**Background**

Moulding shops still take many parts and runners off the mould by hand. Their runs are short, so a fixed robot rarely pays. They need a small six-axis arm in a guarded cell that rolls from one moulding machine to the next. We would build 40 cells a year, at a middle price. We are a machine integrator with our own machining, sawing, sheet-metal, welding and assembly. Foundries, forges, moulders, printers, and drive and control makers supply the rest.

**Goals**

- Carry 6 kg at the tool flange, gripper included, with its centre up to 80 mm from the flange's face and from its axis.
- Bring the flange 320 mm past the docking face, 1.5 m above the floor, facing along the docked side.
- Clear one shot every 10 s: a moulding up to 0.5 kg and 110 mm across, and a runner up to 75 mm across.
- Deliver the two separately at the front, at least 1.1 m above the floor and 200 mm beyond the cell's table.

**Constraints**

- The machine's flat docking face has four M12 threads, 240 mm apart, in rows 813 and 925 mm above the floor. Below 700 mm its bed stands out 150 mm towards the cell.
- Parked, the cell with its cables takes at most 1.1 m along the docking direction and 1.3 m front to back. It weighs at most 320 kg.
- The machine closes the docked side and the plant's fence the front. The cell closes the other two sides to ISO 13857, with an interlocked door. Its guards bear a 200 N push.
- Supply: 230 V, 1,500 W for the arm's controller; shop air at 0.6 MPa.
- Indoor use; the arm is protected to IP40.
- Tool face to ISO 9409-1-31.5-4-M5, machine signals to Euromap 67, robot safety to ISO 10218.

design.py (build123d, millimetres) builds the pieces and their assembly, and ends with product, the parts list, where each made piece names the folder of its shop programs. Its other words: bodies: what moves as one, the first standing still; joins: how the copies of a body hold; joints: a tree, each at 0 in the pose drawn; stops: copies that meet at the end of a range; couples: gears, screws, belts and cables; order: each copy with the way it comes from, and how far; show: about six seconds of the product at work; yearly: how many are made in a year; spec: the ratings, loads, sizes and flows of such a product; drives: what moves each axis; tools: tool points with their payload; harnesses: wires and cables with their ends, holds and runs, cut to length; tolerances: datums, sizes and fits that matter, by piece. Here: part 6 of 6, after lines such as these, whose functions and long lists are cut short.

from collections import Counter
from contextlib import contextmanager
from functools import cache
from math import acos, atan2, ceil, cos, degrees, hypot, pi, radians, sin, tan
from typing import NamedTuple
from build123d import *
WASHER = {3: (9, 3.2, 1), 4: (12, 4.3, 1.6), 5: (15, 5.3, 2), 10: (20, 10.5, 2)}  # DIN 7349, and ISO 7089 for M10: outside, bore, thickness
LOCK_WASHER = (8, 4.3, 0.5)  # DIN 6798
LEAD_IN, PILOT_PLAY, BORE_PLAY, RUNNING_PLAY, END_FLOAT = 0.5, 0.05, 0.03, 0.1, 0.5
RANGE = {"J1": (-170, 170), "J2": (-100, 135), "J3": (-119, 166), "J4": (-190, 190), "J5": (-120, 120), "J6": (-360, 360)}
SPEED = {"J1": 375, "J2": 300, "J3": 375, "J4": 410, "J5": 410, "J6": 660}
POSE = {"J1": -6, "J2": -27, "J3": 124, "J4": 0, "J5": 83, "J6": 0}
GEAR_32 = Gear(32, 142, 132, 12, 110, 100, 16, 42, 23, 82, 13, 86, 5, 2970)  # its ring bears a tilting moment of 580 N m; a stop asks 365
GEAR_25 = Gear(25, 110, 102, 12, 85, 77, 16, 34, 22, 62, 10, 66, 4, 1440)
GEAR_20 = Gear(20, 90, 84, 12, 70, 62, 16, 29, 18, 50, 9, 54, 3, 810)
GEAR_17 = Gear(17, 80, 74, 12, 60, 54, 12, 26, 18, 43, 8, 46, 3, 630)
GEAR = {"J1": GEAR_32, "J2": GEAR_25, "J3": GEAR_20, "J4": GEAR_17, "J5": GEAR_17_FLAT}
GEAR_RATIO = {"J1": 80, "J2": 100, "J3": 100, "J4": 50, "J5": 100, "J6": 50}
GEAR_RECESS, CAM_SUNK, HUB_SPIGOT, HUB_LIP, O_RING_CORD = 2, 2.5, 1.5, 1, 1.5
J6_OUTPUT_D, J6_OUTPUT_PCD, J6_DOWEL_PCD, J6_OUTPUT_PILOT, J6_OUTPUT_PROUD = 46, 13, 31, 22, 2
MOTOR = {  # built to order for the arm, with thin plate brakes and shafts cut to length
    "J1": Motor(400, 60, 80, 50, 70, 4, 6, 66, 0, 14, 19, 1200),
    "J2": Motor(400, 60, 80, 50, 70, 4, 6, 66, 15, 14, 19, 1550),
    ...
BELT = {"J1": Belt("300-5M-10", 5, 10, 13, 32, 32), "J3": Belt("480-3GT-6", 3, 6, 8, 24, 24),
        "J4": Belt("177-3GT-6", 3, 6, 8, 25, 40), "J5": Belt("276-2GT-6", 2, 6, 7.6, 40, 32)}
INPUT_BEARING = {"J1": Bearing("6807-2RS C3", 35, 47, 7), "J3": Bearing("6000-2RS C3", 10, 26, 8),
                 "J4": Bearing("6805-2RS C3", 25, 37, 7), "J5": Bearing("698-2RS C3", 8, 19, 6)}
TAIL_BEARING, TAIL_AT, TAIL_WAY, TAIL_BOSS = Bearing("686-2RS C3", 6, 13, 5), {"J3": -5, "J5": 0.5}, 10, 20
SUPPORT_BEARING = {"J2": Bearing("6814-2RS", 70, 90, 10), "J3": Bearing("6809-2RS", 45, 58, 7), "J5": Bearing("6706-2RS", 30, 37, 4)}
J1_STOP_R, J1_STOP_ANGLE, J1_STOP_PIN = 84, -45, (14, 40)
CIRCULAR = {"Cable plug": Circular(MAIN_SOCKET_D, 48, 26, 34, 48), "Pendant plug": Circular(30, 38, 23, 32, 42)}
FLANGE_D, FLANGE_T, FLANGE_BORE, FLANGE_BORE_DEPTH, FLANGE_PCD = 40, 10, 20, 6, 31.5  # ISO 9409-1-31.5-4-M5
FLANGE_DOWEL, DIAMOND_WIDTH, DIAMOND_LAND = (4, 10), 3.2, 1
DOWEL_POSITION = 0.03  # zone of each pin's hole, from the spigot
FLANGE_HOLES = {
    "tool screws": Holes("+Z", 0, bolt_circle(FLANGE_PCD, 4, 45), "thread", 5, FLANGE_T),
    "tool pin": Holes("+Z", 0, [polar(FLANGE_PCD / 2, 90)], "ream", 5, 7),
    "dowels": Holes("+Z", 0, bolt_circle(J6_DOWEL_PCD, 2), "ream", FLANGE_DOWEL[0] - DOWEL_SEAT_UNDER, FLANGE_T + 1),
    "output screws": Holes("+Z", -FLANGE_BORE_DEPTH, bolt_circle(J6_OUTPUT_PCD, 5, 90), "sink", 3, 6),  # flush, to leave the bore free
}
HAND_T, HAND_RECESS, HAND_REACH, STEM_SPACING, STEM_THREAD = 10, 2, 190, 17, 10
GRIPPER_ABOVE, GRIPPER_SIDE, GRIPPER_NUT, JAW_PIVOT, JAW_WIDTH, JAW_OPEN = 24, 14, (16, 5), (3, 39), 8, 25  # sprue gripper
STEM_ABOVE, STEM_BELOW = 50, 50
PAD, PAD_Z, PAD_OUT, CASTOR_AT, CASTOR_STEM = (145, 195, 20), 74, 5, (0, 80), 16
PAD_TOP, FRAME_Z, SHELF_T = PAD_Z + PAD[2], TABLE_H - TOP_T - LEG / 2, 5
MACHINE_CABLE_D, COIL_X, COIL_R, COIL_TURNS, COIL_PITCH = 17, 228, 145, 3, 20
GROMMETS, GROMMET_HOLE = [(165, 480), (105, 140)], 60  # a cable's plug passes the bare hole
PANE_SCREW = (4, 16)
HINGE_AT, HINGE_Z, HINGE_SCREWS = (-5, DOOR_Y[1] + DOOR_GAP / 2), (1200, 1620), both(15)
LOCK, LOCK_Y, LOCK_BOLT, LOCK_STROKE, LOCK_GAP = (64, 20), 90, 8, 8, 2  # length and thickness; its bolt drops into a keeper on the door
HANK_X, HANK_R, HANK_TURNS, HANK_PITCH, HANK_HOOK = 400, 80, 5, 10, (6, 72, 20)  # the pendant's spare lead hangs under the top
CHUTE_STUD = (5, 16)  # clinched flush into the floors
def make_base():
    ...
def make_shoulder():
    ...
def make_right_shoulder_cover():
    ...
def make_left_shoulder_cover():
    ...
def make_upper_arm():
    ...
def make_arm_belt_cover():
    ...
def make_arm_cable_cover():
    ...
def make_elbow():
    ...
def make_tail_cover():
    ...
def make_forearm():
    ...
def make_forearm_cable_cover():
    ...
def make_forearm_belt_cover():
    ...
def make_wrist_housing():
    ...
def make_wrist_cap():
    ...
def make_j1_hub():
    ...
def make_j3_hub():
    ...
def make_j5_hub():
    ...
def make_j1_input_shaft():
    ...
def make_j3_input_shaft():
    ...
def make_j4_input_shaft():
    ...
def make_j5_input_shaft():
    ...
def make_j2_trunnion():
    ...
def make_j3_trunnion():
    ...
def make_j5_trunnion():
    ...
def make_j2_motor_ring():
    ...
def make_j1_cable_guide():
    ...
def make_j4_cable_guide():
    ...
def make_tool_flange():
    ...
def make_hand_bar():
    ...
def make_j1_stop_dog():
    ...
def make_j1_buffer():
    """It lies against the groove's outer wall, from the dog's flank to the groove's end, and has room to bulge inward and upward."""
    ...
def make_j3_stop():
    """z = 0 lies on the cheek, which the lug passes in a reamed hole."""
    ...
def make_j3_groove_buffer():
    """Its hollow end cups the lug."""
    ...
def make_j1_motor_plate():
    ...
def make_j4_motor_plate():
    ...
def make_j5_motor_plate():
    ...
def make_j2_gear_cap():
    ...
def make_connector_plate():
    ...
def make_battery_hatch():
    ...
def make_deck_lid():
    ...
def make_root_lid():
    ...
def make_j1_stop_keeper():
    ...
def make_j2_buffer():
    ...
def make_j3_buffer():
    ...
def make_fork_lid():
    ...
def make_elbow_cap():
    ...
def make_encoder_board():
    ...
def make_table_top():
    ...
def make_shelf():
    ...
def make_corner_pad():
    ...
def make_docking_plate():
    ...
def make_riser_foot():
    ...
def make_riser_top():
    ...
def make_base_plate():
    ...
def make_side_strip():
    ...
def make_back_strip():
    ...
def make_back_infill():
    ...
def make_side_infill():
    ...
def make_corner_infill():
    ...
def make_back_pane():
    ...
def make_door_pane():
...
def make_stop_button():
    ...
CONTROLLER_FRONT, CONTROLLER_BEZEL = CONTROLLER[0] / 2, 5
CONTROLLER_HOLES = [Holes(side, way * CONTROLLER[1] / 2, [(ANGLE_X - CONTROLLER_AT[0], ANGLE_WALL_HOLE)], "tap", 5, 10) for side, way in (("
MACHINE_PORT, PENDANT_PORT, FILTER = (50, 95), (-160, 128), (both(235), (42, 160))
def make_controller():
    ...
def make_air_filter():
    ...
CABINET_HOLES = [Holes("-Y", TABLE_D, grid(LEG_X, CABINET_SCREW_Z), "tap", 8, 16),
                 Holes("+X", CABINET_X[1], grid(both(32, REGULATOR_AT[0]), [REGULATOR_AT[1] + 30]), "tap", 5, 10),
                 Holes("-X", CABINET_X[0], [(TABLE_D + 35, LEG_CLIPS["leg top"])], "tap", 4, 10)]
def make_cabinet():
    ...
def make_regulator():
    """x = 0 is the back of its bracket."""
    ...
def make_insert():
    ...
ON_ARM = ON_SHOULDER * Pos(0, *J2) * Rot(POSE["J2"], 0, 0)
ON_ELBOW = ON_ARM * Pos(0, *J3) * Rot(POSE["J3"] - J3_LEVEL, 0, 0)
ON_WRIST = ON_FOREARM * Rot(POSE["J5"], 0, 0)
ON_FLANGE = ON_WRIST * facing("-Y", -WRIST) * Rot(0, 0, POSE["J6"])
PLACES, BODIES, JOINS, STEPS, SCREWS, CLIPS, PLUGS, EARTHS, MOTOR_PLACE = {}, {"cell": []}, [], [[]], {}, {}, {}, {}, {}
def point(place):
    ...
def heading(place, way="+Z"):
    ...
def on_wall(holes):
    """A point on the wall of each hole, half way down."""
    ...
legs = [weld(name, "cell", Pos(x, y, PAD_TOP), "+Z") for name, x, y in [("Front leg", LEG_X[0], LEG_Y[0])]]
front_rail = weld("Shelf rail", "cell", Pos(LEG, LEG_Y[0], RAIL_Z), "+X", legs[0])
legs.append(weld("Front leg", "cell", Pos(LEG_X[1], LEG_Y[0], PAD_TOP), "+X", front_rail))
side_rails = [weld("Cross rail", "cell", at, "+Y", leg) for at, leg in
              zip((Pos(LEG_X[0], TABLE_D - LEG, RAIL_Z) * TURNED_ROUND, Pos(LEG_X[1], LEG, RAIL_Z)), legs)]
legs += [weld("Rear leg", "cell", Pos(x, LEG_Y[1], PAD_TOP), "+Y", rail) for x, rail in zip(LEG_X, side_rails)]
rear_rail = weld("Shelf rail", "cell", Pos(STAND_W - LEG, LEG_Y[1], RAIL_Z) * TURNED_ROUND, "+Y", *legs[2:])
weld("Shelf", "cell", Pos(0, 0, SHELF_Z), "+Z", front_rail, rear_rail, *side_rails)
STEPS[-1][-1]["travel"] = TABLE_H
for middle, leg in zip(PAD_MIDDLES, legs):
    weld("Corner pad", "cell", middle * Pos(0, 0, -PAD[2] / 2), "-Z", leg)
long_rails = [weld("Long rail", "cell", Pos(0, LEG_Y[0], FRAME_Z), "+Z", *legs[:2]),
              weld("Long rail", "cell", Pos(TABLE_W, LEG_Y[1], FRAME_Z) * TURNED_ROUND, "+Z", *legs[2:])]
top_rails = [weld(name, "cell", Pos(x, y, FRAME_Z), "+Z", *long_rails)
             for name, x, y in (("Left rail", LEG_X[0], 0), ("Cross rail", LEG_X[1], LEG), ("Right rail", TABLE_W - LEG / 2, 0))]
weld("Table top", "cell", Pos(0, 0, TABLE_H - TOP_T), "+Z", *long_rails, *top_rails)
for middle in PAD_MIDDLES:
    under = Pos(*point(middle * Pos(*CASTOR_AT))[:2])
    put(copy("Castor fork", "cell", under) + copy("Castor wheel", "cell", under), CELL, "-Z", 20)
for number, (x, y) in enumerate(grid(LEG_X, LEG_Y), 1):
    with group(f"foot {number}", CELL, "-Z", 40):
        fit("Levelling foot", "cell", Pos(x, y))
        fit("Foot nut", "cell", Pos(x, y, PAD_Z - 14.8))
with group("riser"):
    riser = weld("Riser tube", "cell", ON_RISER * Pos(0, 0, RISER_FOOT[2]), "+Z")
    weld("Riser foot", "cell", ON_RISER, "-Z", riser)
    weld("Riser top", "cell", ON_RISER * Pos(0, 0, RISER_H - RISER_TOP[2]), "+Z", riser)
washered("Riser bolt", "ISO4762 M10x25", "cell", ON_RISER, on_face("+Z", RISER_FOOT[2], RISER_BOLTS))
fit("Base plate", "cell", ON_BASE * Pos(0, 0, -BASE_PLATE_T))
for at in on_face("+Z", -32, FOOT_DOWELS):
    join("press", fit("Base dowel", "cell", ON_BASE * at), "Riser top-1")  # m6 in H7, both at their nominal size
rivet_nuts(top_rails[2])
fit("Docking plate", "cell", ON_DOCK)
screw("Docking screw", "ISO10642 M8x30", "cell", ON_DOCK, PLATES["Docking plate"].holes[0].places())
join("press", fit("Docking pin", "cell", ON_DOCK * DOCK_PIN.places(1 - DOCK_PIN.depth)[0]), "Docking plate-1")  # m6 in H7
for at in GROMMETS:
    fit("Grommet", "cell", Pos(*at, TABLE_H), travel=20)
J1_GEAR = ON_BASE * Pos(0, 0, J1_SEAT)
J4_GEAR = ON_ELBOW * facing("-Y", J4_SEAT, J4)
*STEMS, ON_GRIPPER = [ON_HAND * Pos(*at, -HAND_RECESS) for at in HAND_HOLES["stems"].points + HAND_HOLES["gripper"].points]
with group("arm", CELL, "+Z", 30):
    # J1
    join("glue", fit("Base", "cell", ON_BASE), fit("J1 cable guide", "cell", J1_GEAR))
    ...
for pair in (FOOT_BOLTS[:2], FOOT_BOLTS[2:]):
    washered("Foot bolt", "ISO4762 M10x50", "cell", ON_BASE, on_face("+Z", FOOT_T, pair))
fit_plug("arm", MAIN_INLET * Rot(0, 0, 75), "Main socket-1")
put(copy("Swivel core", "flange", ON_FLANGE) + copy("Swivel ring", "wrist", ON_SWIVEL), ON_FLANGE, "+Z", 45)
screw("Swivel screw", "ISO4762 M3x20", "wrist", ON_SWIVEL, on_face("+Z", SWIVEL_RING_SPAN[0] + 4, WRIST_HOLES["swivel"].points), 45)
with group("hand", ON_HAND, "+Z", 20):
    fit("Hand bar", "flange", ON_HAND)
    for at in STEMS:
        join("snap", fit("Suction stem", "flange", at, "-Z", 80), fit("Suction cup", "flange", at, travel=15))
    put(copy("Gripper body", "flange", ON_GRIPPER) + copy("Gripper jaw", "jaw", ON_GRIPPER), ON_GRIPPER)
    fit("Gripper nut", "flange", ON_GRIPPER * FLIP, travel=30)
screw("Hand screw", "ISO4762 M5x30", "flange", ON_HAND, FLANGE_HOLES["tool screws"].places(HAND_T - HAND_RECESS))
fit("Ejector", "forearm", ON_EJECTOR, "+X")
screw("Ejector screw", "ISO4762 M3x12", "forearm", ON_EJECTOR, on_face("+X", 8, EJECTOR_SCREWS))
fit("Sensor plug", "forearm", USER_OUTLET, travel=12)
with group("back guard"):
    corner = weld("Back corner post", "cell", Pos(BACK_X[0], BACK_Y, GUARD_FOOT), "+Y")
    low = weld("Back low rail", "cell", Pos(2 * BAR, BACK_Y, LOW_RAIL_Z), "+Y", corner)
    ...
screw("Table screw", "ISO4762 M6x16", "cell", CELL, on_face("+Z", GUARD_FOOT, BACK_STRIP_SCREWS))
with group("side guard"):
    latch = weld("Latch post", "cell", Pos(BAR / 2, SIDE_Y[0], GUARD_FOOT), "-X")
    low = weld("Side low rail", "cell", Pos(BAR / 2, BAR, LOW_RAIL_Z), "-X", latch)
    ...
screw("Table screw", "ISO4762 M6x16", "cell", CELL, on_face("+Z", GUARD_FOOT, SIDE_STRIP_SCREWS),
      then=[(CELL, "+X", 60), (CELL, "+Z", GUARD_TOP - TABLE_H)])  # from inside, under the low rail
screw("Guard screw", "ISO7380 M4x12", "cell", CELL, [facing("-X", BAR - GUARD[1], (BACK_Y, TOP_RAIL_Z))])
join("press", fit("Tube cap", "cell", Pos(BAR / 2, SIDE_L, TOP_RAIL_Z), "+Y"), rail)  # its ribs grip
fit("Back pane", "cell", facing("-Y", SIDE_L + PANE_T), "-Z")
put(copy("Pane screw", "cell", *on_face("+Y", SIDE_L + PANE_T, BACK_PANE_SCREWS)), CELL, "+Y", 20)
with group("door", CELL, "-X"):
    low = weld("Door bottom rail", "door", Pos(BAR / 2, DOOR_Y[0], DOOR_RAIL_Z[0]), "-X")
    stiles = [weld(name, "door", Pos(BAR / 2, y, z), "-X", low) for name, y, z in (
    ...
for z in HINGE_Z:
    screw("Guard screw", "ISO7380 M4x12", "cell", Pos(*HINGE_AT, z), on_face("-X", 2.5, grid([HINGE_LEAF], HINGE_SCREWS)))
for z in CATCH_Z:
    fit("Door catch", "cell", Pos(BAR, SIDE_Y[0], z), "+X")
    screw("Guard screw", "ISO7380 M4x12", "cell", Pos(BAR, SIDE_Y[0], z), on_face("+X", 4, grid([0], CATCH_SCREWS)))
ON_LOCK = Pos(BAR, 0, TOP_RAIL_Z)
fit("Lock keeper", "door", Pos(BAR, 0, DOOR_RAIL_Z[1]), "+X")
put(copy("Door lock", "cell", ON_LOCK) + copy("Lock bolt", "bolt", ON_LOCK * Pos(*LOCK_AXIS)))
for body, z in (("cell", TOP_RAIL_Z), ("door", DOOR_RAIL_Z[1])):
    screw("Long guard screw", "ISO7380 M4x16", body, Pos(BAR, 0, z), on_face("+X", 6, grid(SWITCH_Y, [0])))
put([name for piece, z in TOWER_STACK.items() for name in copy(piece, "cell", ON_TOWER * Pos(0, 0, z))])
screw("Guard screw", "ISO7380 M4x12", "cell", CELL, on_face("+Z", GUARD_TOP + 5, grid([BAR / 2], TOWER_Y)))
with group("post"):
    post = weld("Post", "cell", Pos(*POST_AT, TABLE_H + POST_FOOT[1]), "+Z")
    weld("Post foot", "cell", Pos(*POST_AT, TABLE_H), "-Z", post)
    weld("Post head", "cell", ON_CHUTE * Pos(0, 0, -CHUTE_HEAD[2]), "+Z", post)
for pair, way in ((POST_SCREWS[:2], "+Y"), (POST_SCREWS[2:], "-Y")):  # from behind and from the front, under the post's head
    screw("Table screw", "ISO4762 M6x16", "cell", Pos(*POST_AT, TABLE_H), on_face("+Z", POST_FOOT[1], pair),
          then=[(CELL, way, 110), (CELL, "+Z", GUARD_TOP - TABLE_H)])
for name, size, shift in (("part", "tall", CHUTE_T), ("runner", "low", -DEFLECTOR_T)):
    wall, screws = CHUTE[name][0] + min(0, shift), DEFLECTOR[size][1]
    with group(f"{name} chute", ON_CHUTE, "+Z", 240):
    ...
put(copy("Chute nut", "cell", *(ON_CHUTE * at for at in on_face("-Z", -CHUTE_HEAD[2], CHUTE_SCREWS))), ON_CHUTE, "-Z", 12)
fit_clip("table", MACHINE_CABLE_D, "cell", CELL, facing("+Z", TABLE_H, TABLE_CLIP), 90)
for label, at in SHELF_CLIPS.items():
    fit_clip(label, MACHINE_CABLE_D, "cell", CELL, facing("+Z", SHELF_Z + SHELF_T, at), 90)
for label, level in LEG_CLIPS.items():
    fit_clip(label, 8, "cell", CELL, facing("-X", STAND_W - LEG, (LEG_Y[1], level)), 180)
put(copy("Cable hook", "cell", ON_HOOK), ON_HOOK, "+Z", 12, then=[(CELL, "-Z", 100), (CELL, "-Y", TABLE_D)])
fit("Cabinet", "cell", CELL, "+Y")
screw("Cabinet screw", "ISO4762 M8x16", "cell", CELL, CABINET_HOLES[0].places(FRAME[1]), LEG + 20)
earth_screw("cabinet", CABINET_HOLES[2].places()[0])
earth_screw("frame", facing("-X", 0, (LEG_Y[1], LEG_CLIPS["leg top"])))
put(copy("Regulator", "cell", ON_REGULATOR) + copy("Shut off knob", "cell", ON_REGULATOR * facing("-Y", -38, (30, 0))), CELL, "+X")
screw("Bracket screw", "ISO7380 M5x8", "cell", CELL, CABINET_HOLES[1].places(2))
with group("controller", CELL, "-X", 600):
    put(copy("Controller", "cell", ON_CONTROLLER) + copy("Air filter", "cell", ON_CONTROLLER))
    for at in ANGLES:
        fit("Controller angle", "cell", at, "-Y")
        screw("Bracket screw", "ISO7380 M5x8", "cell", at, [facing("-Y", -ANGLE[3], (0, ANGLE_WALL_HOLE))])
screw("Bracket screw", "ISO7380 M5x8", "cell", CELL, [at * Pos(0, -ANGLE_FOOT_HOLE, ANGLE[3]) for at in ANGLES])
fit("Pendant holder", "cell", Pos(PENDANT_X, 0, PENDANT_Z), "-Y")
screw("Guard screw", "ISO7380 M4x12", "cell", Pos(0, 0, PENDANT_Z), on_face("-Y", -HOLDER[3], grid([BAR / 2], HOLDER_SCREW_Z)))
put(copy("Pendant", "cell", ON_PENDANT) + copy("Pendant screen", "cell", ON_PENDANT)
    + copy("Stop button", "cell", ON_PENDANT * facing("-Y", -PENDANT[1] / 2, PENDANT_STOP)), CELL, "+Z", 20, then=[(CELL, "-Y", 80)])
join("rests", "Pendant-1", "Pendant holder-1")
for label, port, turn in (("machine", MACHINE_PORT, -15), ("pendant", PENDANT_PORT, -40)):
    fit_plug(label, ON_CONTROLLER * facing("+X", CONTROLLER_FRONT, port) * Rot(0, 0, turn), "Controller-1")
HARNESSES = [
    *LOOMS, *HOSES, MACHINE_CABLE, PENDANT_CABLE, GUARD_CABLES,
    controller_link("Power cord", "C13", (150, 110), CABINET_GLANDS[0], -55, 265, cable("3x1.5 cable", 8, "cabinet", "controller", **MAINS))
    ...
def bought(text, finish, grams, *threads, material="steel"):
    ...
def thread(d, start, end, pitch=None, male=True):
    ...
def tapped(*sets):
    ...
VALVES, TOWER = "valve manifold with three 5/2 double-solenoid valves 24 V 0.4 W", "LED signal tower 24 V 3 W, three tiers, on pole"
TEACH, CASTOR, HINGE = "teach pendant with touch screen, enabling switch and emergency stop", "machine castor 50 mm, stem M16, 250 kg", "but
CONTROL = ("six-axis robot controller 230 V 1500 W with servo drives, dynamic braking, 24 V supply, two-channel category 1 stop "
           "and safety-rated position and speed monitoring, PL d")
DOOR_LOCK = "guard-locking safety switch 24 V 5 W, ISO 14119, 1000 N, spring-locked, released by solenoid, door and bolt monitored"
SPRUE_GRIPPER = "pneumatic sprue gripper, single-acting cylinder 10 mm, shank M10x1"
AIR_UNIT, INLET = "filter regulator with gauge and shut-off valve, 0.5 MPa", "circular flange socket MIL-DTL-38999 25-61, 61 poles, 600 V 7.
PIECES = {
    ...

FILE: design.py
    "Gripper jaw": bought(SPRUE_GRIPPER, "aluminium", 3, material="aluminium"),
    "Gripper nut": {"bought": "ISO4035 M10x1"},
    "Levelling foot": bought("levelling foot M16 x 80", "blackened steel", 350, thread(16, (0, 0, 28), (0, 0, PAD_TOP + 16))),
    "Castor fork": bought(CASTOR, "zinc steel", 420, thread(CASTOR_STEM, (0, 0, PAD_Z), (0, 0, PAD_TOP))),
    "Castor wheel": bought(CASTOR, "black plastic", 80, material="nylon"),
    "Grommet": bought(f"slit rubber grommet for a {GROMMET_HOLE} mm hole", "grey rubber", 15, material="rubber"),
    "Cable hook": bought("square screw hook M6 x 80 with collar", "zinc steel", 22, thread(HANK_HOOK[0], (0, 0, 0), (0, 0, -8))),
    "Tube cap": bought("tube plug 30 x 30", "black plastic", 5, material="plastic"),
    "Hinge post leaf": bought(HINGE, "stainless steel", 40), "Hinge door leaf": bought(HINGE, "stainless steel", 30),
    "Pane screw": bought("button head socket screw M{} x {} with captive 12 mm washer".format(*PANE_SCREW), "zinc steel", 3,
                         thread(PANE_SCREW[0], (0, 0, -1), (0, 0, WASHER[PANE_SCREW[0]][2] - PANE_SCREW[1]))),
    "Door catch": bought("magnetic door catch 30 N", "stainless steel", 70),
    "Door handle": bought("bow handle 96 mm", "black plastic", 25, material="nylon"),
    "Door lock": bought(DOOR_LOCK, "black plastic", 110, material="plastic"), "Lock bolt": bought(DOOR_LOCK, "steel", 16),
    "Lock keeper": bought("coded keeper for a guard lock, 1000 N", "black paint", 90, material="aluminium"),
    **{name: bought(TOWER, finish, grams, material="plastic") for name, finish, grams in (
        ("Tower pole", "black paint", 150), ("Tower body", "white plastic", 60), ("Green lens", "#0d6b35 plastic", 30),
        ("Amber lens", "#e08a00 plastic", 30), ("Red lens", "#c0281e plastic", 30), ("Tower cap", "white plastic", 8))},
    "Pendant": bought(TEACH, "#4a504c plastic", 950, material="plastic"), "Pendant screen": bought(TEACH, "#0c1210 plastic", 80, material="plastic"),
    "Stop button": bought(TEACH, "#d23a2a plastic", 20, material="plastic"),
    "Controller": bought(CONTROL, "#a9aaa4 paint", 19800, *tapped(*CONTROLLER_HOLES),
                         *(thread(plug.shell, (CONTROLLER_FRONT + 7, *at), (CONTROLLER_FRONT + 18, *at), 1.5)
                           for plug, at in zip(CIRCULAR.values(), (MACHINE_PORT, PENDANT_PORT)))),
    "Air filter": bought(CONTROL, "#565e68 plastic", 200, material="plastic"),
    "Cabinet": bought("switch cabinet 230 V with main switch, 10 A breaker, logic controller, safety relay with release delay, and Euromap 67 socket", "#a7a5ae paint", 14000, *tapped(*CABINET_HOLES)),
    "Regulator": bought(AIR_UNIT, "dark grey paint", 380, material="aluminium"), "Shut off knob": bought(AIR_UNIT, "#a3281e plastic", 20, material="plastic"),
}


def hinge_joint(name, on, moves, place, way, **more):
    return {"name": name, "type": "hinge", "on": on, "moves": moves, "at": point(place), "axis": heading(place, way), **more}


# joint: the link that carries it, the link that it moves, its axis, and the link that carries its motor
AXES = {"J1": ("cell", "shoulder", J1_GEAR, "+Z", "shoulder"), "J2": ("shoulder", "upper arm", ON_ARM, "+X", "upper arm"),
        "J3": ("upper arm", "elbow", ON_ELBOW, "+X", "upper arm"), "J4": ("elbow", "forearm", J4_GEAR, "+Z", "elbow"),
        "J5": ("forearm", "wrist", ON_WRIST, "+X", "forearm"), "J6": ("wrist", "flange", ON_FLANGE, "+Z", "wrist")}
CAM_TURNS = {"J1": GEAR_RATIO["J1"], "J2": GEAR_RATIO["J2"], "J3": -GEAR_RATIO["J3"], "J4": GEAR_RATIO["J4"] + 1,
             "J5": -GEAR_RATIO["J5"], "J6": -GEAR_RATIO["J6"]}
# rated and peak, N m: within both the gear's rating and motor torque x ratio x 0.75
TORQUE = {"J1": (76, 178), "J2": (87, 204), "J3": (48, 107), "J4": (19, 44), "J5": (16, 37), "J6": (5.9, 18)}
JOINTS, COUPLES = [], []
for joint, (on, moves, place, way, carrier) in AXES.items():
    cam = f"{joint} input" if joint in BELT else f"{joint} rotor"
    JOINTS += [hinge_joint(joint, on, moves, place, way, range=[limit - POSE[joint] for limit in RANGE[joint]]), hinge_joint(cam, carrier, cam, place, way)]
    output = "circular spline" if CAM_TURNS[joint] > 0 else "flexspline"
    COUPLES.append({"follows": cam, "drive": joint, "ratio": CAM_TURNS[joint], "between": [f"{joint} wave generator-1", f"{joint} {output}-1"], "unit": True})
    if joint in BELT:
        JOINTS.append(hinge_joint(f"{joint} rotor", carrier, f"{joint} rotor", place, way) | {"at": point(MOTOR_PLACE[joint])})
        COUPLES.append({"follows": f"{joint} rotor", "drive": cam, "between": [f"{joint} motor pulley-1", f"{joint} input pulley-1"], "belt": f"{joint} belt-1"})
JOINTS.append(hinge_joint("jaw", "flange", "jaw", ON_GRIPPER * Pos(0, *JAW_PIVOT), "+X", range=[0, JAW_OPEN]))
JOINTS.append(hinge_joint("bolt", "cell", "bolt", ON_LOCK * Pos(*LOCK_AXIS), "+Z", range=[0, LOCK_STROKE]) | {"type": "slide"})
# two magnetic catches hold the door shut for the bolt; open, it stays where the hand leaves it
JOINTS.append(hinge_joint("door", "cell", "door", Pos(*HINGE_AT, HINGE_Z[0]), "-Z", range=[0, 178], holds_by="hand", after={"bolt": LOCK_STROKE}))


def go(seconds, *angles, jaw=0):
    return {"move": {joint: angle - POSE[joint] for joint, angle in zip(POSE, angles)} | {"jaw": jaw}, "seconds": seconds}


# It reaches into the moulding machine on the right, takes part and runner off the mould face, and drops each into its chute.
SHOW = [go(1.2, 75, -10, 105, 0, 85, 0), go(1.2, 80, 38, 95, 90, 60, -90), go(0.4, 90, 38, 95, 90, 60, -90),
        go(0.2, 90, 38, 95, 90, 60, -90, jaw=JAW_OPEN), go(0.4, 80, 38, 95, 90, 60, -90, jaw=JAW_OPEN), go(1, 60, -15, 110, 0, 85, 90, jaw=JAW_OPEN),
        go(1.2, -40, -12, 118, 0, 74, 45, jaw=JAW_OPEN), go(0.4, -40, -10, 120, 0, 70, 0, jaw=JAW_OPEN),
        go(0.4, -28, -10, 118, 0, 72, 0, jaw=JAW_OPEN), go(0.2, -28, -10, 118, 0, 72, 0), go(0.8, *POSE.values())]


def copies(name, piece):
    return [place * piece for place in PLACES[name]]


def make_o_ring(gear):
    with BuildPart() as ring:
        Torus((gear.inner + 3 + O_RING_CORD) / 2, O_RING_CORD / 2)
    return ring.part


if __name__ == "__main__":
    assembly = Compound(children=[
        *copies("Front leg", make_front_leg()),  # Front leg
        *copies("Shelf rail", make_shelf_rail()),  # Shelf rail
        *copies("Cross rail", make_cross_rail()),  # Cross rail
        *copies("Rear leg", make_rear_leg()),  # Rear leg
        *copies("Shelf", make_shelf()),  # Shelf
        *copies("Corner pad", make_corner_pad()),  # Corner pad
        *copies("Long rail", make_long_rail()),  # Long rail
        *copies("Left rail", make_left_rail()),  # Left rail
        *copies("Right rail", make_right_rail()),  # Right rail
        *copies("Table top", make_table_top()),  # Table top
        *copies("Riser tube", make_riser_tube()),  # Riser tube
        *copies("Riser foot", make_riser_foot()),  # Riser foot
        *copies("Riser top", make_riser_top()),  # Riser top
        *copies("Base plate", make_base_plate()),  # Base plate
        *copies("Docking plate", make_docking_plate()),  # Docking plate
        *copies("Base", make_base()),  # Base
        *copies("J1 cable guide", make_j1_cable_guide()),  # J1 cable guide
        *copies("J1 stop dog", make_j1_stop_dog()),  # J1 stop dog
        *copies("J1 buffer", make_j1_buffer()),  # J1 buffer
        *copies("J1 stop keeper", make_j1_stop_keeper()),  # J1 stop keeper
        *copies("Shoulder", make_shoulder()),  # Shoulder
        *copies("J1 hub", make_j1_hub()),  # J1 hub
        *copies("J1 input shaft", make_j1_input_shaft()),  # J1 input shaft

        *copies("J1 motor plate", make_j1_motor_plate()),  # J1 motor plate
        *copies("Deck lid", make_deck_lid()),  # Deck lid
        *copies("J2 buffer", make_j2_buffer()),  # J2 buffer
        *copies("Upper arm", make_upper_arm()),  # Upper arm
        *copies("J2 gear cap", make_j2_gear_cap()),  # J2 gear cap
        *copies("J2 motor ring", make_j2_motor_ring()),  # J2 motor ring
        *copies("J2 trunnion", make_j2_trunnion()),  # J2 trunnion
        *copies("Root lid", make_root_lid()),  # Root lid
        *copies("J3 buffer", make_j3_buffer()),  # J3 buffer
        *copies("J3 groove buffer", make_j3_groove_buffer()),  # J3 groove buffer
        *copies("J3 stop", make_j3_stop()),  # J3 stop
        *copies("Elbow", make_elbow()),  # Elbow
        *copies("J4 input shaft", make_j4_input_shaft()),  # J4 input shaft
        *copies("J4 motor plate", make_j4_motor_plate()),  # J4 motor plate
        *copies("Elbow cap", make_elbow_cap()),  # Elbow cap
        *copies("J3 hub", make_j3_hub()),  # J3 hub
        *copies("J3 input shaft", make_j3_input_shaft()),  # J3 input shaft
        *copies("J3 trunnion", make_j3_trunnion()),  # J3 trunnion
        *copies("Forearm", make_forearm()),  # Forearm
        *copies("J4 cable guide", make_j4_cable_guide()),  # J4 cable guide
        *copies("Fork lid", make_fork_lid()),  # Fork lid
        *copies("J5 motor plate", make_j5_motor_plate()),  # J5 motor plate
        *copies("Wrist housing", make_wrist_housing()),  # Wrist housing
        *copies("Tool flange", make_tool_flange()),  # Tool flange
        *copies("J5 hub", make_j5_hub()),  # J5 hub
        *copies("J5 input shaft", make_j5_input_shaft()),  # J5 input shaft
        *copies("J5 trunnion", make_j5_trunnion()),  # J5 trunnion
        *copies("Connector plate", make_connector_plate()),  # Connector plate
        *copies("Battery hatch", make_battery_hatch()),  # Battery hatch
        *copies("Encoder board", make_encoder_board()),  # Encoder board
        *copies("Wrist cap", make_wrist_cap()),  # Wrist cap
        *copies("Forearm cable cover", make_forearm_cable_cover()),  # Forearm cable cover
        *copies("Forearm belt cover", make_forearm_belt_cover()),  # Forearm belt cover
        *copies("Tail cover", make_tail_cover()),  # Tail cover
        *copies("Arm belt cover", make_arm_belt_cover()),  # Arm belt cover
        *copies("Arm cable cover", make_arm_cable_cover()),  # Arm cable cover
        *copies("Right shoulder cover", make_right_shoulder_cover()),  # Right shoulder cover
        *copies("Left shoulder cover", make_left_shoulder_cover()),  # Left shoulder cover
        *copies("Hand bar", make_hand_bar()),  # Hand bar
        *copies("Back corner post", make_back_corner_post()),  # Back corner post
        *copies("Back low rail", make_back_low_rail()),  # Back low rail
        *copies("Back end post", make_back_end_post()),  # Back end post
        *copies("Back mullion", make_back_mullion()),  # Back mullion
        *copies("Short mid rail", make_short_mid_rail()),  # Short mid rail
        *copies("Long mid rail", make_long_mid_rail()),  # Long mid rail
        *copies("Back top rail", make_back_top_rail()),  # Back top rail
        *copies("Back strip", make_back_strip()),  # Back strip
        *copies("Back infill", make_back_infill()),  # Back infill
        *copies("Corner infill", make_corner_infill()),  # Corner infill
        *copies("Latch post", make_latch_post()),  # Latch post
        *copies("Side low rail", make_side_low_rail()),  # Side low rail
        *copies("Hinge post", make_hinge_post()),  # Hinge post
        *copies("Side top rail", make_side_top_rail()),  # Side top rail
        *copies("Side strip", make_side_strip()),  # Side strip
        *copies("Side infill", make_side_infill()),  # Side infill
        *copies("Back pane", make_back_pane()),  # Back pane
        *copies("Door bottom rail", make_door_bottom_rail()),  # Door bottom rail
        *copies("Door latch stile", make_door_latch_stile()),  # Door latch stile
        *copies("Door hinge stile", make_door_hinge_stile()),  # Door hinge stile
        *copies("Door mullion", make_door_mullion()),  # Door mullion
        *copies("Door top rail", make_door_top_rail()),  # Door top rail
        *copies("Door pane", make_door_pane()),  # Door pane
        *copies("Post", make_post()),  # Post
        *copies("Post foot", make_post_foot()),  # Post foot
        *copies("Post head", make_post_head()),  # Post head
        *copies("Part chute", make_part_chute()),  # Part chute
        *copies("Tall deflector", make_tall_deflector()),  # Tall deflector
        *copies("Runner chute", make_runner_chute()),  # Runner chute
        *copies("Low deflector", make_low_deflector()),  # Low deflector
        *copies("Controller angle", make_controller_angle()),  # Controller angle
        *copies("Pendant holder", make_pendant_holder()),  # Pendant holder
        *copies("Castor fork", make_castor_fork()),  # Castor fork
        *copies("Castor wheel", make_castor_wheel()),  # Castor wheel
        *copies("Levelling foot", make_levelling_foot()),  # Levelling foot
        *copies("Foot nut", make_nut(16, 24, 14.8)),  # Foot nut
        *copies("M10 washer", make_ring(*WASHER[10])),  # M10 washer
        *copies("Base dowel", make_dowel(6, 40)),  # Base dowel
        *copies("M8 rivet nut", make_rivet_nut(8)),  # M8 rivet nut
        *copies("Docking pin", make_dowel(6, 40)),  # Docking pin
        *copies("Grommet", make_grommet()),  # Grommet
        *copies("Cable clip 14", make_clip(14)),  # Cable clip 14
        *copies("Lock washer", make_ring(*LOCK_WASHER)),  # Lock washer
        *copies("J1 shaft seal", make_v_ring("J1")),  # J1 shaft seal
        *copies("J1 stop pin", make_grooved_pin(*J1_STOP_PIN)),  # J1 stop pin
        *copies("J1 flexspline", make_flexspline(GEAR["J1"])),  # J1 flexspline
        *copies("J1 circular spline", make_circular_spline(GEAR["J1"])),  # J1 circular spline
        *copies("J1 wave generator", make_wave_generator("J1")),  # J1 wave generator
        *copies("O ring 32", make_o_ring(GEAR_32)),  # O ring 32
        *copies("O ring 25", make_o_ring(GEAR_25)),  # O ring 25
        *copies("J1 input inner ring", make_inner_ring(INPUT_BEARING["J1"])),  # J1 input inner ring
        *copies("J1 input outer ring", make_outer_ring(INPUT_BEARING["J1"])),  # J1 input outer ring
        *copies("J1 input pulley", make_input_pulley("J1")),  # J1 input pulley
        *copies("J1 motor", make_motor_case("J1")),  # J1 motor
        *copies("J1 stator", make_stator("J1")),  # J1 stator
        *copies("J1 encoder", make_encoder("J1")),  # J1 encoder
        *copies("J1 rotor", make_rotor("J1")),  # J1 rotor
        *copies("J1 motor pulley", make_motor_pulley("J1")),  # J1 motor pulley
        *copies("J1 belt", make_belt("J1")),  # J1 belt
        *copies("J2 flexspline", make_flexspline(GEAR["J2"])),  # J2 flexspline
        *copies("J2 circular spline", make_circular_spline(GEAR["J2"])),  # J2 circular spline
        *copies("J2 wave generator", make_wave_generator("J2")),  # J2 wave generator
        *copies("J2 motor", make_motor_case("J2")),  # J2 motor
        *copies("J2 stator", make_stator("J2")),  # J2 stator
        *copies("J2 encoder", make_encoder("J2")),  # J2 encoder
        *copies("J2 brake", make_brake("J2")),  # J2 brake
        *copies("J2 rotor", make_rotor("J2")),  # J2 rotor
        *copies("M5 washer", make_ring(*WASHER[5])),  # M5 washer
        *copies("J2 support inner ring", make_inner_ring(SUPPORT_BEARING["J2"])),  # J2 support inner ring
        *copies("J2 support outer ring", make_outer_ring(SUPPORT_BEARING["J2"])),  # J2 support outer ring
        *copies("J3 motor", make_motor_case("J3")),  # J3 motor
        *copies("J3 stator", make_stator("J3")),  # J3 stator
        *copies("J3 encoder", make_encoder("J3")),  # J3 encoder
        *copies("J3 brake", make_brake("J3")),  # J3 brake
        *copies("J3 rotor", make_rotor("J3")),  # J3 rotor
        *copies("J3 motor pulley", make_motor_pulley("J3")),  # J3 motor pulley
        *copies("M4 washer", make_ring(*WASHER[4])),  # M4 washer
        *copies("J3 support inner ring", make_inner_ring(SUPPORT_BEARING["J3"])),  # J3 support inner ring
        *copies("J3 support outer ring", make_outer_ring(SUPPORT_BEARING["J3"])),  # J3 support outer ring
        *copies("Tail bearing inner ring", make_inner_ring(TAIL_BEARING)),  # Tail bearing inner ring
        *copies("Tail bearing outer ring", make_outer_ring(TAIL_BEARING)),  # Tail bearing outer ring
        *copies("J3 flexspline", make_flexspline(GEAR["J3"])),  # J3 flexspline
        *copies("J3 circular spline", make_circular_spline(GEAR["J3"])),  # J3 circular spline
        *copies("J3 wave generator", make_wave_generator("J3")),  # J3 wave generator
        *copies("O ring 20", make_o_ring(GEAR_20)),  # O ring 20
        *copies("J4 input inner ring", make_inner_ring(INPUT_BEARING["J4"])),  # J4 input inner ring
        *copies("J4 input outer ring", make_outer_ring(INPUT_BEARING["J4"])),  # J4 input outer ring
        *copies("J4 input pulley", make_input_pulley("J4")),  # J4 input pulley
        *copies("J4 flexspline", make_flexspline(GEAR["J4"])),  # J4 flexspline
        *copies("J4 circular spline", make_circular_spline(GEAR["J4"])),  # J4 circular spline
        *copies("J4 wave generator", make_wave_generator("J4")),  # J4 wave generator
        *copies("O ring 17", make_o_ring(GEAR_17)),  # O ring 17
        *copies("J4 motor", make_motor_case("J4")),  # J4 motor
        *copies("J4 stator", make_stator("J4")),  # J4 stator
        *copies("J4 encoder", make_encoder("J4")),  # J4 encoder
        *copies("J4 brake", make_brake("J4")),  # J4 brake
        *copies("J4 rotor", make_rotor("J4")),  # J4 rotor
        *copies("J4 motor pulley", make_motor_pulley("J4")),  # J4 motor pulley
        *copies("J4 belt", make_belt("J4")),  # J4 belt
        *copies("J3 input inner ring", make_inner_ring(INPUT_BEARING["J3"])),  # J3 input inner ring
        *copies("J3 input outer ring", make_outer_ring(INPUT_BEARING["J3"])),  # J3 input outer ring
        *copies("J3 input pulley", make_input_pulley("J3")),  # J3 input pulley
        *copies("J3 belt", make_belt("J3")),  # J3 belt
        *copies("Cable clip 13", make_clip(13)),  # Cable clip 13
        *copies("J4 shaft seal", make_v_ring("J4")),  # J4 shaft seal
        *copies("Clip post", make_clip_post()),  # Clip post
        *copies("Cable clip 11", make_clip(11)),  # Cable clip 11
        *copies("Valve manifold", make_valve_manifold()),  # Valve manifold
        *copies("Valve", make_valve()),  # Valve
        *copies("Blanking plug", make_blanking_plug()),  # Blanking plug
        *copies("User socket", make_user_socket()),  # User socket
        *copies("Sensor plug", make_sensor_plug()),  # Sensor plug
        *copies("Air bulkhead", make_air_bulkhead()),  # Air bulkhead
        *copies("Hose reducer", make_reducer("Hose reducer")),  # Hose reducer
        *copies("Twin reducer", make_reducer("Twin reducer")),  # Twin reducer
        *copies("J5 motor", make_motor_case("J5")),  # J5 motor
        *copies("J5 stator", make_stator("J5")),  # J5 stator
        *copies("J5 encoder", make_encoder("J5")),  # J5 encoder
        *copies("J5 brake", make_brake("J5")),  # J5 brake
        *copies("J5 rotor", make_rotor("J5")),  # J5 rotor
        *copies("J5 motor pulley", make_motor_pulley("J5")),  # J5 motor pulley
        *copies("J5 support inner ring", make_inner_ring(SUPPORT_BEARING["J5"])),  # J5 support inner ring
        *copies("J5 support outer ring", make_outer_ring(SUPPORT_BEARING["J5"])),  # J5 support outer ring
        *copies("J5 flexspline", make_flexspline(GEAR["J5"])),  # J5 flexspline
        *copies("J5 circular spline", make_circular_spline(GEAR["J5"])),  # J5 circular spline
        *copies("J5 wave generator", make_wave_generator("J5")),  # J5 wave generator
        *copies("J6 motor", make_motor_case("J6")),  # J6 motor
        *copies("J6 stator", make_stator("J6")),  # J6 stator
        *copies("J6 encoder", make_encoder("J6")),  # J6 encoder
        *copies("J6 brake", make_brake("J6")),  # J6 brake
        *copies("J6 rotor", make_rotor("J6")),  # J6 rotor
        *copies("J6 circular spline", make_j6_circular_spline()),  # J6 circular spline
        *copies("J6 flexspline", make_j6_flexspline()),  # J6 flexspline
        *copies("J6 wave generator", make_wave_generator("J6")),  # J6 wave generator
        *copies("M3 washer", make_ring(*WASHER[3])),  # M3 washer
        *copies("Flange dowel", make_diamond_pin(*FLANGE_DOWEL)),  # Flange dowel
        *copies("J5 input inner ring", make_inner_ring(INPUT_BEARING["J5"])),  # J5 input inner ring
        *copies("J5 input outer ring", make_outer_ring(INPUT_BEARING["J5"])),  # J5 input outer ring
        *copies("J5 input pulley", make_input_pulley("J5")),  # J5 input pulley
        *copies("J5 belt", make_belt("J5")),  # J5 belt
        *copies("Cable clip 5", make_clip(5)),  # Cable clip 5
        *copies("Main socket", make_main_socket()),  # Main socket
        *copies("Contact insert", make_contact_insert()),  # Contact insert
        *copies("Board standoff", make_standoff()),  # Board standoff
        *copies("Insert", make_insert()),  # Insert
        *copies("Cable plug", make_main_plug("Cable plug")),  # Cable plug
        *copies("Tool pin", make_dowel(5, 28)),  # Tool pin
        *copies("Swivel core", make_swivel_core()),  # Swivel core
        *copies("Swivel ring", make_swivel_ring()),  # Swivel ring
        *copies("Suction stem", make_suction_stem()),  # Suction stem
        *copies("Suction cup", make_suction_cup()),  # Suction cup
        *copies("Gripper body", make_gripper_body()),  # Gripper body
        *copies("Gripper jaw", make_gripper_jaw()),  # Gripper jaw
        *copies("Gripper nut", make_nut(STEM_THREAD, *GRIPPER_NUT)),  # Gripper nut
        *copies("Ejector", make_ejector()),  # Ejector
        *copies("M4 rivet nut", make_rivet_nut(4)),  # M4 rivet nut
        *copies("Tube cap", make_tube_cap()),  # Tube cap
        *copies("Door handle", make_door_handle()),  # Door handle
        *copies("Hinge door leaf", hinge_leaf(-1)),  # Hinge door leaf
        *copies("Hinge post leaf", hinge_leaf(1)),  # Hinge post leaf
        *copies("Door catch", make_door_catch()),  # Door catch
        *copies("Door lock", make_door_lock()),  # Door lock
        *copies("Lock bolt", make_lock_bolt()),  # Lock bolt
        *copies("Lock keeper", make_lock_keeper()),  # Lock keeper
        *copies("Tower pole", make_tower_pole()),  # Tower pole
        *copies("Tower body", make_tower_body()),  # Tower body
        *copies("Green lens", make_ring(TOWER_D, TOWER_BOLT, TOWER_LENS)),  # Green lens
        *copies("Amber lens", make_ring(TOWER_D, TOWER_BOLT, TOWER_LENS)),  # Amber lens
        *copies("Red lens", make_ring(TOWER_D, TOWER_BOLT, TOWER_LENS)),  # Red lens
        *copies("Tower cap", make_ring(TOWER_D, TOWER_BOLT, TOWER_CAP)),  # Tower cap
        *copies("Deflector nut", make_lock_nut(4, 7, 3.2, 5)),  # Deflector nut
        *copies("Chute stud", make_stud(*CHUTE_STUD)),  # Chute stud
        *copies("Chute nut", make_lock_nut(5, 8, 4.7, 6.2)),  # Chute nut
        *copies("Cable clip 17", make_clip(MACHINE_CABLE_D)),  # Cable clip 17
        *copies("Cable clip 8", make_clip(8)),  # Cable clip 8
        *copies("Cable hook", make_cable_hook()),  # Cable hook
        *copies("Cabinet", make_cabinet()),  # Cabinet
        *copies("Regulator", make_regulator()),  # Regulator
        *copies("Shut off knob", make_ring(26, 0, 14)),  # Shut off knob
        *copies("Controller", make_controller()),  # Controller
        *copies("Air filter", make_air_filter()),  # Air filter
        *copies("Pendant", make_pendant()),  # Pendant
        *copies("Pendant screen", make_pendant_screen()),  # Pendant screen
        *copies("Stop button", make_stop_button()),  # Stop button
        *copies("Pendant plug", make_main_plug("Pendant plug")),  # Pendant plug
        *copies("Riser bolt", make_screw(SCREWS["Riser bolt"])),  # Riser bolt
        *copies("Docking screw", make_screw(SCREWS["Docking screw"])),  # Docking screw
        *copies("Clip screw", make_screw(SCREWS["Clip screw"])),  # Clip screw
        *copies("Earth screw", make_screw(SCREWS["Earth screw"])),  # Earth screw
        *copies("J1 gear screw", make_screw(SCREWS["J1 gear screw"])),  # J1 gear screw
        *copies("Pulley set screw", make_screw(SCREWS["Pulley set screw"])),  # Pulley set screw
        *copies("J1 hub screw", make_screw(SCREWS["J1 hub screw"])),  # J1 hub screw
        *copies("J1 motor screw", make_screw(SCREWS["J1 motor screw"])),  # J1 motor screw
        *copies("J1 plate screw", make_screw(SCREWS["J1 plate screw"])),  # J1 plate screw
        *copies("Lid screw", make_screw(SCREWS["Lid screw"])),  # Lid screw
        *copies("J2 gear screw", make_screw(SCREWS["J2 gear screw"])),  # J2 gear screw
        *copies("J2 output screw", make_screw(SCREWS["J2 output screw"])),  # J2 output screw
        *copies("J2 motor screw", make_screw(SCREWS["J2 motor screw"])),  # J2 motor screw
        *copies("J2 cam screw", make_screw(SCREWS["J2 cam screw"])),  # J2 cam screw
        *copies("J2 trunnion screw", make_screw(SCREWS["J2 trunnion screw"])),  # J2 trunnion screw
        *copies("J3 motor screw", make_screw(SCREWS["J3 motor screw"])),  # J3 motor screw
        *copies("Root lid screw", make_screw(SCREWS["Root lid screw"])),  # Root lid screw
        *copies("J3 gear screw", make_screw(SCREWS["J3 gear screw"])),  # J3 gear screw
        *copies("Access plug", make_screw(SCREWS["Access plug"])),  # Access plug
        *copies("J4 gear screw", make_screw(SCREWS["J4 gear screw"])),  # J4 gear screw
        *copies("J4 motor screw", make_screw(SCREWS["J4 motor screw"])),  # J4 motor screw
        *copies("J4 plate screw", make_screw(SCREWS["J4 plate screw"])),  # J4 plate screw
        *copies("J3 hub screw", make_screw(SCREWS["J3 hub screw"])),  # J3 hub screw
        *copies("J3 trunnion screw", make_screw(SCREWS["J3 trunnion screw"])),  # J3 trunnion screw
        *copies("J3 stop screw", make_screw(SCREWS["J3 stop screw"])),  # J3 stop screw
        *copies("J4 output screw", make_screw(SCREWS["J4 output screw"])),  # J4 output screw
        *copies("Manifold screw", make_screw(SCREWS["Manifold screw"])),  # Manifold screw
        *copies("J5 motor screw", make_screw(SCREWS["J5 motor screw"])),  # J5 motor screw
        *copies("J5 gear screw", make_screw(SCREWS["J5 gear screw"])),  # J5 gear screw
        *copies("J6 motor screw", make_screw(SCREWS["J6 motor screw"])),  # J6 motor screw
        *copies("J6 cam screw", make_screw(SCREWS["J6 cam screw"])),  # J6 cam screw
        *copies("J6 gear screw", make_screw(SCREWS["J6 gear screw"])),  # J6 gear screw
        *copies("Flange screw", make_screw(SCREWS["Flange screw"])),  # Flange screw
        *copies("J5 hub screw", make_screw(SCREWS["J5 hub screw"])),  # J5 hub screw
        *copies("J5 plate screw", make_screw(SCREWS["J5 plate screw"])),  # J5 plate screw
        *copies("J5 trunnion screw", make_screw(SCREWS["J5 trunnion screw"])),  # J5 trunnion screw
        *copies("Socket screw", make_screw(SCREWS["Socket screw"])),  # Socket screw
        *copies("Base plate screw", make_screw(SCREWS["Base plate screw"])),  # Base plate screw
        *copies("Board screw", make_screw(SCREWS["Board screw"])),  # Board screw
        *copies("M3 cover screw", make_screw(SCREWS["M3 cover screw"])),  # M3 cover screw
        *copies("M4 cover screw", make_screw(SCREWS["M4 cover screw"])),  # M4 cover screw
        *copies("Foot bolt", make_screw(SCREWS["Foot bolt"])),  # Foot bolt
        *copies("Swivel screw", make_screw(SCREWS["Swivel screw"])),  # Swivel screw
        *copies("Hand screw", make_screw(SCREWS["Hand screw"])),  # Hand screw
        *copies("Ejector screw", make_screw(SCREWS["Ejector screw"])),  # Ejector screw
        *copies("Table screw", make_screw(SCREWS["Table screw"])),  # Table screw
        *copies("Guard screw", make_screw(SCREWS["Guard screw"])),  # Guard screw
        *copies("Pane screw", make_pane_screw()),  # Pane screw
        *copies("Long guard screw", make_screw(SCREWS["Long guard screw"])),  # Long guard screw
        *copies("Bracket screw", make_screw(SCREWS["Bracket screw"])),  # Bracket screw
        *copies("Cabinet screw", make_screw(SCREWS["Cabinet screw"])),  # Cabinet screw
    ])

product = {
    "name": "Six-axis robot cell for a moulding machine",
    "yearly": 40,
    "pieces": PIECES,
    "bodies": BODIES,
    "joins": JOINS,
    "joints": JOINTS,
    "couples": COUPLES,
    "stops": [{"joint": "door", "at": 0, "between": ["Door latch stile-1", "Door catch-1"]}],
    "drives": [{"joint": j, "by": [f"{j} motor-1", f"{j} rotor-1"], "rated": rated, "peak": peak, "speed": SPEED[j], "brake": bool(MOTOR[j].brake)}
               for j, (rated, peak) in TORQUE.items()]
              + [{"joint": "jaw", "by": ["Gripper body-1", "Gripper jaw-1"], "rated": 0.2, "peak": 0.2, "speed": 400},
                 {"joint": "bolt", "by": ["Door lock-1", "Lock bolt-1"], "rated": 3, "peak": 3, "speed": 80}],
    # the payload includes the hand and its rotary joint; its centre lies within 80 of the flange's face and of J6
    "tools": [{"on": "Tool flange-1", "at": point(ON_FLANGE), "payload_kg": 6}],
    "tolerances": {"Tool flange": {
        "datums": [[0, -FLANGE_PCD / 2, -FLANGE_T], [(J6_OUTPUT_PILOT - PILOT_PLAY) / 2, 0, -FLANGE_T - HUB_SPIGOT / 2],
                   *on_wall(FLANGE_HOLES["tool pin"])],
        "features": [{"at": at, "size": "H7", "position": DOWEL_POSITION} for at in on_wall(FLANGE_HOLES["dowels"])]}},
    "harnesses": HARNESSES,
    "order": STEPS[0],
    "show": SHOW,
    "spec": {"grams": 35000 + 241000, "volts": 230, "watts": 1500, "ip": 40, "mates": [["Tool flange-1", "PCD 31.5"], ["Base-1", "holes 160"]],
             # the stems carry vacuum, 0.8 bar below the room's pressure
             "flows": [{"of": "air", "bar": 0.8, "in": point(at * Pos(0, 0, STEM_BELOW + 8)), "out": point(at * Pos(0, 0, 2 - STEM_ABOVE)), "bore": 2} for at in STEMS]},
}
